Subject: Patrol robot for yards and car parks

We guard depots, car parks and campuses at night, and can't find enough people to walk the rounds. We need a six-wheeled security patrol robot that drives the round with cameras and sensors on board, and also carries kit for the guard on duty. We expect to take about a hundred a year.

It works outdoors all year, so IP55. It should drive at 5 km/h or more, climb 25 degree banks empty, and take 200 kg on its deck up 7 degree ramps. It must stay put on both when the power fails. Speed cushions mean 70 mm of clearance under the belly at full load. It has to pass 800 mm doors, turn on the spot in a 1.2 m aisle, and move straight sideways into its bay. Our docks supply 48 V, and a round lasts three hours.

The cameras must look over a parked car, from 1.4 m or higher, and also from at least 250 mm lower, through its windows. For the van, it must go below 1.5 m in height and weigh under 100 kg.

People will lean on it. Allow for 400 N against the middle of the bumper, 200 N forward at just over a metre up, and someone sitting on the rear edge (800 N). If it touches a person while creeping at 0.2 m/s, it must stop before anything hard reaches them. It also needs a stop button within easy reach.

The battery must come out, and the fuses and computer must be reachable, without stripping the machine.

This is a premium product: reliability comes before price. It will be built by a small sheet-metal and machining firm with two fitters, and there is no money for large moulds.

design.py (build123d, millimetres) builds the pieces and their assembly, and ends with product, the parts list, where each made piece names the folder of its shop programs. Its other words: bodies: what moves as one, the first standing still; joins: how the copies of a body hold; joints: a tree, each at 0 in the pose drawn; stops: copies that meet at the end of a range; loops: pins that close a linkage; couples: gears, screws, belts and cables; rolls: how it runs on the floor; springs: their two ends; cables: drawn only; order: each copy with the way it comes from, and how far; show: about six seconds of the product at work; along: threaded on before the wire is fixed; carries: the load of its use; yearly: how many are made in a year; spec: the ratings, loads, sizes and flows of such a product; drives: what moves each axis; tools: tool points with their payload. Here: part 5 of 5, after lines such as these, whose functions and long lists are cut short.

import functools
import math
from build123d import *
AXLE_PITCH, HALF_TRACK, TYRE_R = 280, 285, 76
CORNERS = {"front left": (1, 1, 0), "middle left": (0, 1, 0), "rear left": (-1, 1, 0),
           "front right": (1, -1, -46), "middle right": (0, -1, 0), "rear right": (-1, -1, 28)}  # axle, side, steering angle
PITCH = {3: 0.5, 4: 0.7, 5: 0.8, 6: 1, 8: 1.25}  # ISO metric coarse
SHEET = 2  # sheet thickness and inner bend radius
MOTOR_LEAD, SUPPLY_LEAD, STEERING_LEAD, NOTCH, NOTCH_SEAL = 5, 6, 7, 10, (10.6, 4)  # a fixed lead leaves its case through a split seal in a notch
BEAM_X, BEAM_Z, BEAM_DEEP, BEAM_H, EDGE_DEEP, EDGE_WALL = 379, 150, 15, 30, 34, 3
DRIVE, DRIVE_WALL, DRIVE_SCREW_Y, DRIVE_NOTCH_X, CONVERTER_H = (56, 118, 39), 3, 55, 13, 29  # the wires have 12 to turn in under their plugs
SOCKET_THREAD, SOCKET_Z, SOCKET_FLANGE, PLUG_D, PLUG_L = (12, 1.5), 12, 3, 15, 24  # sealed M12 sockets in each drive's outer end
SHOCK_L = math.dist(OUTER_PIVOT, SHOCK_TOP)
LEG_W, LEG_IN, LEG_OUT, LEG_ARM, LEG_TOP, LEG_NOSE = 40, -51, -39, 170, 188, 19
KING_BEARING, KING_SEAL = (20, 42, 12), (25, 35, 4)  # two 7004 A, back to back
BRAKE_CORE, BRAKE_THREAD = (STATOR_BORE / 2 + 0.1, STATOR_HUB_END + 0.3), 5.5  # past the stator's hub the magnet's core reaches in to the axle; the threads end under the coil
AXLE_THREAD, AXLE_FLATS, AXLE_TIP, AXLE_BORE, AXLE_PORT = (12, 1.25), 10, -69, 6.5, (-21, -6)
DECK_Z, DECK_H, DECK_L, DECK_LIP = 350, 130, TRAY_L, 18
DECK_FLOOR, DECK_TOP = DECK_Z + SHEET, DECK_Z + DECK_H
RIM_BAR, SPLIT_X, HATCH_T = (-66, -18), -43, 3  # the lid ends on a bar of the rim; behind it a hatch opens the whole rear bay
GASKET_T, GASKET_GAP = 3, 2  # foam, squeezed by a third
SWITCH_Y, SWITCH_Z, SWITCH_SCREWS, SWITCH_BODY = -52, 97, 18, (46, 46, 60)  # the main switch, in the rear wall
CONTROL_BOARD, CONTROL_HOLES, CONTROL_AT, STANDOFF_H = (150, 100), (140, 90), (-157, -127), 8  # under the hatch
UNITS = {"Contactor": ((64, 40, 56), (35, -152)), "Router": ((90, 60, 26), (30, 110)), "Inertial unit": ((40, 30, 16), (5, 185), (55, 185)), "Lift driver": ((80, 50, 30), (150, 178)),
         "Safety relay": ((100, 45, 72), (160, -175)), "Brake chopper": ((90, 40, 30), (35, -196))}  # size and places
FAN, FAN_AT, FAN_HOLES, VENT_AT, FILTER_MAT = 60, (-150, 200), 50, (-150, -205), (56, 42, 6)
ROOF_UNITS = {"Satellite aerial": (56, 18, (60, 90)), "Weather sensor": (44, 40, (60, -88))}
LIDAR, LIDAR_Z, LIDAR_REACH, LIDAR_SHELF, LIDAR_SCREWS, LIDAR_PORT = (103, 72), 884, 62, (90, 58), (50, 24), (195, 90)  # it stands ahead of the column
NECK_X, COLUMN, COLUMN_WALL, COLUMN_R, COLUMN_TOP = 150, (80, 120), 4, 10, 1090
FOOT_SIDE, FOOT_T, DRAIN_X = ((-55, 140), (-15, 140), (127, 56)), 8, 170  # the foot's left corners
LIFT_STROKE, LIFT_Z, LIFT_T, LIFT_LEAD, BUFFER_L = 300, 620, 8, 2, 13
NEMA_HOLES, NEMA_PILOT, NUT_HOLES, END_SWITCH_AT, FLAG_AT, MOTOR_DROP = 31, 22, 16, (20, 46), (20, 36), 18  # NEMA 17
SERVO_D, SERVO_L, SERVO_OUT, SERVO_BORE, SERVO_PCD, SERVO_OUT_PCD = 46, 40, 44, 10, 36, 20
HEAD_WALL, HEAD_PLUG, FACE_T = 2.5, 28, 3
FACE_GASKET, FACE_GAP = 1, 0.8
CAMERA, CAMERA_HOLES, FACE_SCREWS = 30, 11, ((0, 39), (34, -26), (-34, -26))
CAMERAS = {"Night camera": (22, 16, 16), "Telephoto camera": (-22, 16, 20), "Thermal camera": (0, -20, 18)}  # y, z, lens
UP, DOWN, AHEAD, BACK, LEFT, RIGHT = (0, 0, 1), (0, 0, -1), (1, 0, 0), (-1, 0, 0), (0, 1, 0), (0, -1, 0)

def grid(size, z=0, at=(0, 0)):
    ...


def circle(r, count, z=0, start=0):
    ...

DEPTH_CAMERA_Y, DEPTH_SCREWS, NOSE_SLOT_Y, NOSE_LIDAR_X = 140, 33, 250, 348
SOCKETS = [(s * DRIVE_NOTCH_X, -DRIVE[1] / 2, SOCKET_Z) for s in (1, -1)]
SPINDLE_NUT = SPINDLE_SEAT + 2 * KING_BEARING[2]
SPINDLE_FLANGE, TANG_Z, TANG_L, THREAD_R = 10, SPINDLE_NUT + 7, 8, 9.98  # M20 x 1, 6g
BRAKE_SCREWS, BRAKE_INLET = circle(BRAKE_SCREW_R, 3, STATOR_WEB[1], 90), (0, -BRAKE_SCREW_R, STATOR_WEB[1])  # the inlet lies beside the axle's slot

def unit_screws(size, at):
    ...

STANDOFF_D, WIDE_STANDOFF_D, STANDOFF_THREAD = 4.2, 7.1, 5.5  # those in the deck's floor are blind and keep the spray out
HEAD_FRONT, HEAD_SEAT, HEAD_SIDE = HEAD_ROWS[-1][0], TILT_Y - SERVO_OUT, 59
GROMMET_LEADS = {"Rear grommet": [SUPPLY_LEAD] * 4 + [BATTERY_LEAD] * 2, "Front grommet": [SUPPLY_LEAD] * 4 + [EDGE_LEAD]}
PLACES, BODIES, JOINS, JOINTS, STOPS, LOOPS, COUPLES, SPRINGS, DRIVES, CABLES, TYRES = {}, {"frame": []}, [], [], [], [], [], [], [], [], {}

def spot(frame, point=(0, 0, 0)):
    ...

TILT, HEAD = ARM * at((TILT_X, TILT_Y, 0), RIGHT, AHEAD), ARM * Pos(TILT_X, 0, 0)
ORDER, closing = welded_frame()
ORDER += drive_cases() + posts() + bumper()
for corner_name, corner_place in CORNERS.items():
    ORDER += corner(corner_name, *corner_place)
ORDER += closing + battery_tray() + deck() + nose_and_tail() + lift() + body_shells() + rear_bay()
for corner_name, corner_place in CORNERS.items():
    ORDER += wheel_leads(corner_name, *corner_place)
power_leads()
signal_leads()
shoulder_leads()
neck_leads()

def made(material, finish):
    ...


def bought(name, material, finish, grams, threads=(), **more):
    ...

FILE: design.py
def threads(d, places, depth, pitch=None, male=False):
    """Threads along z, so deep from each place."""
    return [{"male": male, "d": d, "pitch": pitch or PITCH[d], "from": list(p), "to": [p[0], p[1], p[2] + depth]} for p in places]


STEEL, SHEET_STEEL, ALLOY, SHEET_ALLOY = "mild steel S235", "steel DC01", "aluminium 6061-T6", "aluminium 5052-H32"
BLACK, GREY, ANODISED, BRIGHT, BLACK_ZINC = "#242527 paint", "#8e9092 paint", "#1d1e20 anodised", "zinc steel", "#26272a zinc flake"
MADE = {
    **dict.fromkeys(("Left rail", "Right rail", "Cross tube", "Front cross tube", "Rear cross tube", "Seat plate", "Bumper hanger", "Hanger rib"), made("structural steel S355", BLACK)),
    **dict.fromkeys(("Guard tube", "Stub tube", "Battery strap"), made(STEEL, BLACK)),
    **dict.fromkeys(("Tray", "Tray end", "Deck", "Front corner", "Rear corner", "Bulkhead", "Deck rim"), made(SHEET_STEEL, BLACK)),
    **dict.fromkeys(("Nose", "Tail"), made(SHEET_ALLOY, GREY)), "Drive shelf": made(SHEET_ALLOY, "#66686b paint"),
    **dict.fromkeys(("Nose cap", "Deck lid", "Hatch", "Shell clip", "Cable plate", "Face plate", "Lidar bracket", "Wing cover"), made(SHEET_ALLOY, BLACK)),
    **dict.fromkeys(("Bracket", "Upright", "Wishbone", "Spacer", "Steering housing", "Leg", "Motor base", "Motor case", "Motor lid", "Hub shell", "Hub cover",
                     "Deck post", "Front post", "Column cap", "Neck cap", "Pan bracket", "Roll arm"), made(ALLOY, ANODISED)),
    "Rear post": {**made(ALLOY, ANODISED), "folder": "front_post"},
    **dict.fromkeys(("Lift plate", "Carriage", "Neck tube", "Cable tube"), made(ALLOY, "aluminium")),
    "Drive housing": {**made(ALLOY, "aluminium"), "threads": [{"male": False, "d": SOCKET_THREAD[0], "pitch": SOCKET_THREAD[1], "from": [x, y, z], "to": [x, y + 8, z]} for x, y, z in SOCKETS]},
    **dict.fromkeys(("Column", "Column foot"), made(ALLOY, "white paint")),
    **dict.fromkeys(("Pivot pin", "Cross pin"), made("stainless steel 420", "ground steel")), "Rotor shaft": made("stainless steel 303", "steel"),
    **dict.fromkeys(("Drive board", "Encoder board", "Control board"), made("FR4", "green")),
    **dict.fromkeys(("Shoulder", "Seal backing"), made("ABS", "#6d6f72 plastic")), "Aerial bracket": made("PA12", "#55575a plastic"),
    "Bumper beam": made("aluminium 6063-T6", "aluminium"), "Spring": made("spring steel", BLACK), "Tab washer": made(SHEET_STEEL, BRIGHT),
    "Guide rod": made("hardened shaft steel", "ground steel"), "Tyre": made("rubber NR", "#2e2e30 rubber"), "Hub cap": made("ABS", "#38383b plastic"), "Body shell": made("ABS", "white plastic"),
    "Stop pod": made("PA12", "black plastic"), "Head shell": made("PA12", "white plastic"),
    "Spindle": {**made("alloy steel 42CrMo4", BLACK_ZINC), "threads": threads(KING_BEARING[0], [(0, 0, SPINDLE_NUT)], TANG_Z - SPINDLE_NUT, 1, True)},
    "Axle": {**made("alloy steel 42CrMo4", BRIGHT), "threads": threads(AXLE_THREAD[0], [(0, 0, AXLE_TIP)], LEG_IN - AXLE_TIP, AXLE_THREAD[1], True)},
}
BRAKE = "spring-applied twin-disc hub brake 70 x 30, 15 N m, air gap 0.2, 48 V, with economiser: 30 W for 0.2 s, then 3 W"
HUB_MOTOR = "hub motor stator 83 x 33, 27 slots, 48 V 200 W, 6 N m, class H, with Hall ring and 10k thermistor"
REDUCER, DAMPER = "planetary reducer 46 x 24, two stages, 100:1, 15 N m", "oil damper 152 mm between eyes, 50 mm stroke, with rubber bump stop"
STOP_BUTTON, CONTACT = "latching mushroom emergency stop switch for a 22 mm hole, 2 NC, 60 V 6 A, IP66", "sprung charging contact 60 V 20 A"
MAIN_SWITCH = "rotary battery isolator switch 60 V 63 A, sealed spindle"
LIFT_MOTOR, SERVO = "lead screw stepper motor 17 x 48, 24 V 2 A, Tr8 x 2, 364 long", "hollow-shaft geared servo 46 x 44, 24 V 20 W, 2 N m, absolute encoder, CAN, IP65"
UNIT_NAMES = {"Computer": ("industrial computer with graphics unit, 24 V 120 W", 2600), "Contactor": ("DC contactor 48 V 100 A, coil 24 V 4 W, with mirror contact", 380), "Router": ("4G router 12 V 5 W", 200),
              "Inertial unit": ("inertial unit 5 V 0.5 W", 30), "Lift driver": ("stepper driver 24 V 3 A", 110), "Long-range lidar": ("lidar 150 m, 12 V 9 W, IP67", 850),
              "Safety relay": ("two-channel safety relay 24 V 3 W, 15 ms, for a stop button and an 8k2 edge with timed muting, monitored reset and feedback, three force-guided outputs of 6 A", 280),
              "Brake chopper": ("brake chopper with its resistor and thermal cut-out switch, opens at 57 V, 1000 W for 2 s", 260),
              "Satellite aerial": ("satellite receiver 5 V 0.5 W, IP67", 70), "Weather sensor": ("rain, temperature and humidity sensor 5 V 0.2 W", 60),
              "Night camera": ("night camera 1080p, 150 deg, 12 V 2 W", 70), "Telephoto camera": ("telephoto camera 16 mm, 12 V 2 W", 80), "Thermal camera": ("thermal camera 384 x 288, 12 V 2 W", 75)}
POLES = {"Motor": "3 poles of 10 A and 8 of 1 A, key A", "Steering": "3 poles of 4 A and 6 of 1 A, key B"}
BOUGHT = {
    **{name: {"bought": "ISO4762 " + name.split()[-1], "finish": BRIGHT if "M3" in name else BLACK_ZINC} for name in PLACES if name.startswith("Cap screw")},
    **{name: {"bought": "ISO7380 " + name.split()[-1], "finish": BLACK_ZINC} for name in PLACES if name.startswith("Button screw")},
    **{f"{name} {ring} ring": {"bought": f"BEARING {code}"} for name, code in (("Hub bearing", 6002), ("Rotor bearing", 696)) for ring in ("inner", "outer")},
    **{f"Steering bearing {ring} ring": bought("angular contact ball bearing 7004 A, 20 x 42 x 12", "bearing steel", "ground steel", grams) for ring, grams in (("inner", 28), ("outer", 41))},
    **{f"Notch seal {d}": bought(f"split cable seal 10 x 10 for a {d} mm cable, EPDM", "rubber", "black rubber", 0.4) for d in (SUPPLY_LEAD, STEERING_LEAD)},
    **{f"{kind} socket": bought(f"panel socket M12, IP67, {poles}, with O-ring and tails", "brass", "nickel", 14, threads(SOCKET_THREAD[0], [(0, 0, 0)], -8, SOCKET_THREAD[1], True)
                                + threads(SOCKET_THREAD[0], [(0, 0, SOCKET_FLANGE)], 8, 1, True)) for kind, poles in POLES.items()},
    **{f"{kind} plug": bought(f"moulded cable plug M12, IP67, {poles}", "pa6", "black plastic", 10, threads(SOCKET_THREAD[0], [(0, 0, 0)], 8, 1)) for kind, poles in POLES.items()},
    **{name: bought("self-adhesive closed-cell foam gasket, die-cut", "foam", "black rubber", 1.5) for name in (*(f"Roof gasket {d}" for d, *_ in ROOF_UNITS.values()), "Pod gasket", "Aerial gasket", "Cap gasket")},
    **{f"Seal washer M{d}": bought(f"bonded seal washer M{d}, steel with an NBR lip", "steel", BRIGHT, grams) for d, grams in ((3, 0.2), (6, 0.4), (8, 0.8))},
    "Long-range lidar": bought(UNIT_NAMES["Long-range lidar"][0], "aluminium", "dark grey paint", UNIT_NAMES["Long-range lidar"][1], threads(4, [(s * LIDAR[0] / 3, 0, 0) for s in (1, -1)], 9)),
    "Brake field": bought(BRAKE, "steel", "steel", 270, threads(4, BRAKE_SCREWS, BRAKE_THREAD)), "Brake rotor": bought(BRAKE, "steel", "grey paint", 15),
    "Computer": bought(UNIT_NAMES["Computer"][0], "aluminium", "dark grey paint", UNIT_NAMES["Computer"][1]),
    "Plug clip": bought("self-adhesive snap clip for 30 mm", "pa6", "black plastic", 4),
    "Edge plug": bought("keyed in-line plug and socket, 2 poles, 2 A, IP67", "pa6", "black plastic", 12), "Charging plug": bought("keyed in-line plug and socket, 2 poles, 20 A, IP67", "pa6", "black plastic", 14),
    "Shoulder plug": bought("keyed in-line plug and socket, 30 poles of 5 A and 2 coaxial", "pa6", "black plastic", 60),
    "Release button": bought("snap-in momentary push button 19 mm, 2 NO and 1 NC, 60 V 5 A, IP65", "pa6", "yellow plastic", 14),
    "Rescue socket": bought("snap-in keyed two-pole socket 16 mm with cap, 60 V 5 A, IP65", "pa6", "black plastic", 9),
    "Heading sensor": bought("potted off-axis magnetic angle sensor 6 x 16, absolute over 360 deg, 0.5 deg, 3.3 V, PWM", "PBT", "black plastic", 2),
    "Heading magnet": bought("diametric ring magnet 42 x 47 x 4, epoxy-coated", "neodymium", "black paint", 9),
    "Duct liner": bought("silicone sleeving 2.2 x 3.5", "silicone", "white plastic", 0.25),
    "Lead clip": bought("rubber-lined P-clip for a 5 mm cable", "stainless steel", "steel", 2), "Neck plug": bought("keyed in-line plug and socket, 12 poles, 5 A", "pa6", "black plastic", 14),
    "Shelf pin": bought("grooved pin ISO 8740 3 x 6", "steel", BRIGHT, 0.3), "Shelf washer": bought("heavy washer DIN 7349 5", "steel", BLACK_ZINC, 2.4), "Washer M4": {"bought": "ISO7089 M4"},
    "Washer M5": {"bought": "ISO7089 M5", "finish": BLACK_ZINC},
    **{name: bought(f"blind self-clinching standoff M{d} x 8", "steel", BRIGHT, grams, threads(d, [(0, 0, STANDOFF_H)], -STANDOFF_THREAD)) for name, d, grams in (("Standoff", 3, 0.6), ("Wide standoff", 4, 2))},
    "Reset button": bought("snap-in push button 16 mm, 1 NO, 24 V 1 A, IP65", "pa6", "blue plastic", 8),
    "Drain vent": bought("drain vent M8 with O-ring, IP66", "stainless steel", "steel", 7, threads(8, [(0, 0, 0)], -SHEET - FOOT_T, male=True)),
    "Rim seal": bought("self-adhesive closed-cell foam strip 12 x 10", "foam", "black rubber", 14), "Collar seal": bought("self-adhesive closed-cell foam strip 16 x 4.5", "foam", "black rubber", 3),
    "Face gasket": bought("self-adhesive EPDM gasket, 1 thick, die-cut", "rubber", "black rubber", 9), "Roof grommet": bought("slit rubber grommet for an 18 mm hole and 1 lead", "rubber", "black rubber", 2),
    "Collar spacer": bought("aluminium round spacer M4 x 3, plain, outside 8", "aluminium", "aluminium", 0.3), "Motor spacer": bought("steel round spacer M3 x 18, plain, outside 6", "steel", BRIGHT, 3),
    "Long tapping screw": {"bought": "TAPPING 2.9x13"},
    **{name: bought(UNIT_NAMES[name][0], "aluminium", "dark grey paint", UNIT_NAMES[name][1], threads(4, unit_screws(size, (0, 0)), 9)) for name, (size, *_) in UNITS.items()},
    **{name: bought(UNIT_NAMES[name][0], "aluminium", "dark grey paint", UNIT_NAMES[name][1], threads(4, [(s * d / 3, 0, 0) for s in (1, -1)], 9)) for name, (d, *_) in ROOF_UNITS.items()},
    **{name: bought(UNIT_NAMES[name][0], "aluminium", "black paint", UNIT_NAMES[name][1], threads(3, [(s * CAMERA_HOLES, s * CAMERA_HOLES, 0) for s in (1, -1)], -7)) for name in CAMERAS},
    **{f"Converter {v} V": bought(f"potted DC converter 48 V to {v} V, {w} W", "aluminium", "aluminium", 300, threads(4, [(0, s * DRIVE_SCREW_Y, 0) for s in (1, -1)], 9)) for v, w in ((24, 300), (12, 120))},
    "Tapping screw": {"bought": "TAPPING 2.9x9.5"}, "Clinch nut": {"bought": "CLINCH M4"}, "Long standoff": {"bought": "STANDOFF M3x10", "finish": BLACK_ZINC},
    "Axle nut": {"bought": "ISO10511 M12x1.25", "finish": BRIGHT},
    "Flanged screw": bought("flanged button screw ISO 7380-2 M5 x 10, 10.9", "steel", BRIGHT, 2.8, threads(5, [(0, 0, 0)], -10, male=True)),
    "Rivet nut": bought("blind rivet nut M5, flat head, sheet 0.5-3, steel", "zinc steel", BRIGHT, 2, threads(5, [(0, 0, -6.5)], -5.5)),
    "Stop pin": bought("slotted spring pin ISO 8752 6 x 30, heavy duty, 26.04 kN", "spring steel", BLACK_ZINC, 3.9),
    "Thrust washer": bought("hardened thrust washer 12 x 24 x 1.5", "steel", BLACK_ZINC, 4), "Lid spacer": bought("aluminium round spacer M4 x 2, plain, outside 8", "aluminium", "aluminium", 0.2),
    "Lead seal": bought("split rubber cable grommet for a 5 mm cable in a 6.5 mm bore, EPDM", "rubber", "black rubber", 0.1), "Hole plug": bought("hole plug 14 mm, flat head 17.5, panel 0.8 to 3.2", "pa6", "black plastic", 0.6),
    **{name: bought("self-adhesive closed-cell foam gasket, 3 thick, die-cut", "foam", "black rubber", 14) for name in ("Lid gasket", "Hatch gasket")},
    "Shell gasket": bought("self-adhesive closed-cell foam strip 7 x 3", "foam", "black rubber", 5),
    "End pad": bought("self-adhesive hard foam block 30 x 80 x 36", "foam", "black rubber", 9), "Filter mat": bought("self-adhesive fan filter mat 56 x 42 x 6", "open-cell foam", "black rubber", 1),
    "Main switch": bought(MAIN_SWITCH, "pa6", "black plastic", 170, threads(4, [(s * SWITCH_SCREWS, 0, 0) for s in (1, -1)], -9)), "Main switch knob": bought(MAIN_SWITCH, "pa6", "black plastic", 8),
    "Flag": bought("male-female hexagon standoff M3 x 80 + 6, 5.5 across flats, steel", "steel", BRIGHT, 16, threads(3, [(0, 0, 0)], -6, male=True)),
    "Guide bush": bought("plain polymer guide bush 60.3 x 65 x 18", "acetal (POM)", "white plastic", 12), "Long buffer": bought("polyurethane tube buffer 12 x 18 x 93", "rubber", "black rubber", 16),
    "Post washer": bought("large washer ISO 7093 8", "steel", BLACK_ZINC, 6), "Encoder magnet": bought("diametric encoder magnet 6 x 2.5", "neodymium", "nickel", 0.5),
    "Cable gland": {"bought": "GLAND M12", "finish": "white plastic"}, "Gland nut": bought("gland lock nut M12 x 1.5", "pa6", "white plastic", 1, threads(12, [(0, 0, 0)], 4, 1.5)),
    "Bush": bought("flanged composite bush 8 x 10 x 7.5, flange 15", "mild steel strip with sintered bronze and PTFE lining", "tin-plated steel", 2.3),
    "Damper body": bought(DAMPER, "aluminium", ANODISED, 48), "Damper rod": bought(DAMPER, "steel", "chrome", 22, threads(6, [(0, 0, SHOCK_L - 10)], -11.5, male=True)),
    "Damper eye": bought("damper eye M6 with spring seat", "aluminium", "#47484b anodised", 14, threads(6, [(0, 0, 10)], 11.5)),
    "Steering seal": bought("rotary shaft seal 25 x 35 x 4, nbr", "rubber", "black rubber", 3), "Hub seal": bought("rotary shaft seal 15 x 24 x 4, nbr", "rubber", "black rubber", 2),
    "Spindle nut": bought("lock nut KM4, M20 x 1, self-locking", "steel", "steel", 19, threads(20, [(0, 0, 0)], 6, 1)),
    "Reducer case": bought(REDUCER, "steel", ANODISED, 130, ), "Reducer output": bought(REDUCER, "steel", "steel", 75), "Reducer input": bought(REDUCER, "steel", "steel", 35),
    "Steering stator": bought("frameless torque motor 40 x 8, bore 17, 48 V 40 W, 0.1 N m", "laminated silicon steel, copper", "copper", 60),
    "Steering rotor": bought("frameless torque motor 40 x 8, bore 17, 48 V 40 W, 0.1 N m", "steel ring with neodymium magnets", "nickel", 22),
    "Hub stator": bought(HUB_MOTOR, "laminated silicon steel", "steel", 685), "Hub winding": bought(HUB_MOTOR, "copper", "copper", 365), "Hall ring": bought(HUB_MOTOR, "FR4", "green", 8),
    "Magnet ring": bought("hub motor rotor ring 94 x 33, 30 magnets", "steel ring with neodymium magnets", "nickel", 350),
    "Safety edge": bought("safety edge 34 x 30, 640 long, with contact strips", "rubber EPDM", "#1f1f21 rubber", 600),
    "Rail plug": bought("tube plug 25 x 25", "HDPE", "black plastic", 3), "Guard plug": bought("tube plug 20 x 20", "HDPE", "black plastic", 2),
    "Battery": bought("lithium battery pack 48 V 35 Ah, IP67, with management board, 60 A fuse, thermistor and keyed socket", "cased cells", "blue plastic", 10030),
    "Battery plug": bought("keyed two-pole push-in power plug 60 V 75 A, sealed", "PC", "grey plastic", 40),
    "Battery pad": bought("self-adhesive foam pad 25 x 80 x 5", "foam", "black rubber", 2),
    **{name: bought(f"slit rubber grommet for a 40 mm hole and {len(leads)} leads", "rubber", "black rubber", 13) for name, leads in GROMMET_LEADS.items()},
    "Port grommet": bought("slit rubber grommet for an 18 mm hole and 2 leads", "rubber", "black rubber", 2), "Cable bush": bought("split sealing grommet for a 6 mm cable in a 10 mm bore, EPDM", "rubber", "black rubber", 0.4),
    "Lead guide": bought("split cable grommet, bore 8, for a 10 mm hole, EPDM", "rubber", "black rubber", 0.3),
    "Fan": bought("fan 60 x 25, 12 V 2 W", "PBT", "black plastic", 60, threads(4, grid((FAN_HOLES, FAN_HOLES))[::3], 9)),
    "Sonar": bought("snap-in ultrasonic sensor 2 m, 5 V 0.1 W", "ABS", "white plastic", 14), "Lamp": bought("snap-in LED lamp 48 V 5 W with its seal, IP67", "PC", "white plastic", 45),
    "Sonar seal": bought("self-adhesive EPDM ring 21.5 x 31 x 1", "rubber", "black rubber", 0.5),
    "Aerial": bought("snap-in 4G aerial with elbow", "TPE", "black plastic", 8), "Speaker": bought("speaker 50 mm, 8 ohm 5 W, IP65", "steel", "black plastic", 60),
    "Foil patch": bought("self-adhesive copper foil tape", "copper", "copper", 1),
    "Foil strip": bought("self-adhesive copper foil, die-cut", "copper", "#e9bfa8 copper", 42), "Ferrite": bought("clip-on ferrite for 7 mm cable", "ferrite in pa6", "#3c3d40 plastic", 55),
    "Depth camera": bought("depth camera 1280 x 720, 5 V 2 W, IP65", "aluminium", "black paint", 70, threads(3, [(s * DEPTH_SCREWS, 0, 0) for s in (1, -1)], -8)),
    "Obstacle lidar": bought("lidar 12 m, 5 V 2 W, IP65", "ABS", "black plastic", 110, threads(4, [(s * 18, 0, 0) for s in (1, -1)], 9)),
    "Contact block": bought(CONTACT, "pa6", "white plastic", 35, threads(3, [(0, s * 15, 0) for s in (1, -1)], -8)), "Contact pad": bought(CONTACT, "copper", "copper", 14),
    "Stop button body": bought(STOP_BUTTON, "pa6", "black plastic", 14, threads(22, [(0, 0, -13)], 12.5, 1.5, True)), "Stop button head": bought(STOP_BUTTON, "pa6", "#a3202c plastic", 14),
    "Stop button nut": bought(STOP_BUTTON, "pa6", "grey plastic", 4, threads(22, [(0, 0, 0)], 6, 1.5)), "Stop button contacts": bought(STOP_BUTTON, "pa6", "grey plastic", 28),
    "Lift motor": bought(LIFT_MOTOR, "steel", "black paint", 350, threads(3, grid((NEMA_HOLES, NEMA_HOLES)), -4.5)), "Lead screw": bought(LIFT_MOTOR, "stainless steel", "steel", 120),
    "Lead nut": bought(LIFT_MOTOR, "brass", "brass", 14), "Ball bush": bought("linear ball bush 12 x 21 x 30, standard, 410 N", "bearing steel", "ground steel", 42),
    "Buffer": bought("polyurethane buffer 12 x 18 x 13", "rubber", "black rubber", 2), "Wiper": bought("wiper ring 60 x 68 x 6", "rubber", "black rubber", 6),
    "End switch": bought("inductive limit switch 24 V, 5 mm on all metals", "PBT", "orange plastic", 8), "Head plug": bought("rubber hole plug 28", "rubber", "white plastic", 5),
    "Servo case": bought(SERVO, "aluminium", ANODISED, 170, threads(3, circle(SERVO_PCD / 2, 4, 0, 45), 8)),
    "Servo output": bought(SERVO, "steel", "steel", 40, threads(3, circle(SERVO_OUT_PCD / 2, 4, SERVO_OUT, 45), -8)),
}


def steer_to(angle):
    """All six wheels; angle gives each one's heading from its axle and side."""
    return {f"{name} steering": angle(axle, side) - steer for name, (axle, side, steer) in CORNERS.items()}


STEERED, RUN = [name for name, (*_, steer) in CORNERS.items() if steer], 500
SPIN = math.degrees(math.atan2(AXLE_PITCH, HALF_TRACK))  # the corner wheels' angle for turning on the spot
product = {
    "name": "Six-wheeled security patrol robot",
    "yearly": 100,
    "pieces": {**{name: {"folder": name.lower().replace(" ", "_"), **piece} for name, piece in MADE.items()}, **BOUGHT},
    # Screws in metal take threadlocker. The cases' and servos' flanges, the column's foot and side screws, and the deck's floor screws take sealant. Neither is listed
    "bodies": BODIES, "joins": JOINS, "joints": JOINTS, "stops": STOPS, "loops": LOOPS, "couples": COUPLES, "springs": SPRINGS, "drives": DRIVES,
    "rolls": {"along": list(AHEAD), "wheels": [tyre for name, tyre in TYRES.items() if name not in STEERED]},
    "tools": [{"on": "Face plate-1", "at": spot(HEAD, (HEAD_FRONT + FACE_GAP + FACE_T, 0, 0)), "payload_kg": 0}],
    "carries": [{"on": ["Hatch-1", "Deck lid-1"], "newtons": 2000}],
    # 48 V, 60 A: battery, through its own fuse, its plug and the main switch, to the control board; from there through the contactor to the six drive boards, 10 A fuse each (black 6 mm leads, with CAN and the release and free lines).
    #   Each drive board has two three-phase bridges: hub motor, 8 A peak, its Hall sensors, its thermistor and its brake (black 5 mm lead); steering motor, 2 A peak, its encoder and the heading sensor (foil-screened lead).
    #   A hub motor loses 48 W at its rated torque. Its drive lowers the current from 120 C in the winding and stops at 140 C.
    #   The brake chopper lies behind the contactor and a 10 A fuse, and burns what the battery won't take (790 W for 0.3 s from full speed). Its thermal switch opens the stop circuit.
    # 48 V, 5 A fuse, through the safety relay: the release line. It feeds the six brakes (0.63 A each to pull in, 0.06 A to hold) and enables the drive boards' gate supply.
    # 48 V, 5 A fuse, from the battery or, if that is flat, from the rescue socket: the release button. While it is held, it feeds the release line and grounds the free line, so that the brakes open
    #   without relay or controller and the robot can be pushed; its break contact opens the stop circuit, so that no motor has power.
    # 48 V, 1 A fuse: the two lamps, switched on the control board.
    # 24 V, 12.5 A: converter: computer (7 A fuse); safety relay and contactor's coil (1 A).
    #   Through the safety relay (6.3 A): lift driver (3 A; lift motor, two end switches) and the three head servos (3 A; neck cable, with CAN).
    # 12 V, 10 A: converter: router, long-range lidar, fan and the speakers' amplifier, by way of the computer (3 A fuse); head cameras (1 A).
    # 5 V, 1 A: step-down on the control board: its controller, the sonar bus and the inertial units.
    # 5 V, USB of the computer: depth camera, obstacle lidar, satellite receiver and weather sensor.
    # Stop circuit: both contacts of the two stop buttons in series, the safety edge, the release button, the chopper's thermal switch and the contactor's mirror contact go to the safety relay. Within 15 ms its three outputs open
    #   the contactor, the release line and the 24 V of lift and head: all sixteen drives are cut, the wheels' twice over. It stays open until the reset button is pressed.
    #   After the edge alone, the control board may mute the edge once, for 3 s that the relay times: the robot backs off at 0.1 m/s and then waits for the reset button.
    #   At every stop, and whenever the supply fails or a drive board's watchdog runs out, springs close the brakes within 20 ms. Their 90 N m, 1180 N at the tyres, hold the robot on 17 deg with 200 kg
    #   and on 30 deg empty. They stop it from 6 km/h in 0.3 m empty, in 0.5 m with 200 kg, and in 0.85 m with 200 kg down 8 deg.
    #   The edge is the last guard, good for 0.25 m/s; lidars and sonars slow the robot to that near an obstacle. Of its 28 of travel, 6 close the contact; the stop then takes 13 empty and 17 with 200 kg.
    # Slope: 30 deg without payload (5 N m a wheel on average, 10 at the rear); with 200 kg, 8 deg at the rated torque and 17 deg at the peak.
    # Charging: the two tail contacts go to the battery's management board, which leaves them dead until the dock answers.
    "cables": CABLES,
    "order": ORDER,
    "show": [{"move": steer_to(lambda axle, side: 0), "seconds": 0.8},
             {"move": {"roll": RUN, **{f"{name} drive": math.degrees(RUN / TYRE_R) for name in STEERED}, "neck lift": LIFT_STROKE}, "seconds": 2},
             {"move": {"head pan": 70, "head tilt": -25, "head roll": 15, "front left suspension": 25}, "seconds": 1},
             {"move": {"head pan": -70, "head tilt": 25, "head roll": -15, "front left suspension": 0, **steer_to(lambda axle, side: -axle * side * SPIN)}, "seconds": 1.4},
             {"move": {"head pan": 0, "head tilt": 0, "head roll": 0, "neck lift": 0, **steer_to(lambda axle, side: 0)}, "seconds": 1.4}],
    "spec": {"grams": 80000, "volts": 48, "ip": 55, "size": [None, 660, 1350],
             "loads": [{"on": "Bumper beam-1", "newtons": 400, "way": list(BACK), "at": [BEAM_X + BEAM_DEEP, 0, BEAM_Z]},
                       {"on": "Column-1", "newtons": 200, "way": list(AHEAD), "at": [NECK_X - COLUMN[0] / 2, 0, COLUMN_TOP - 20]},
                       {"on": "Hatch-1", "newtons": 800, "way": list(DOWN), "at": [35 - DECK_L / 2, 0, DECK_TOP + GASKET_GAP + HATCH_T]}]},  # someone sits on the rear ledge
}
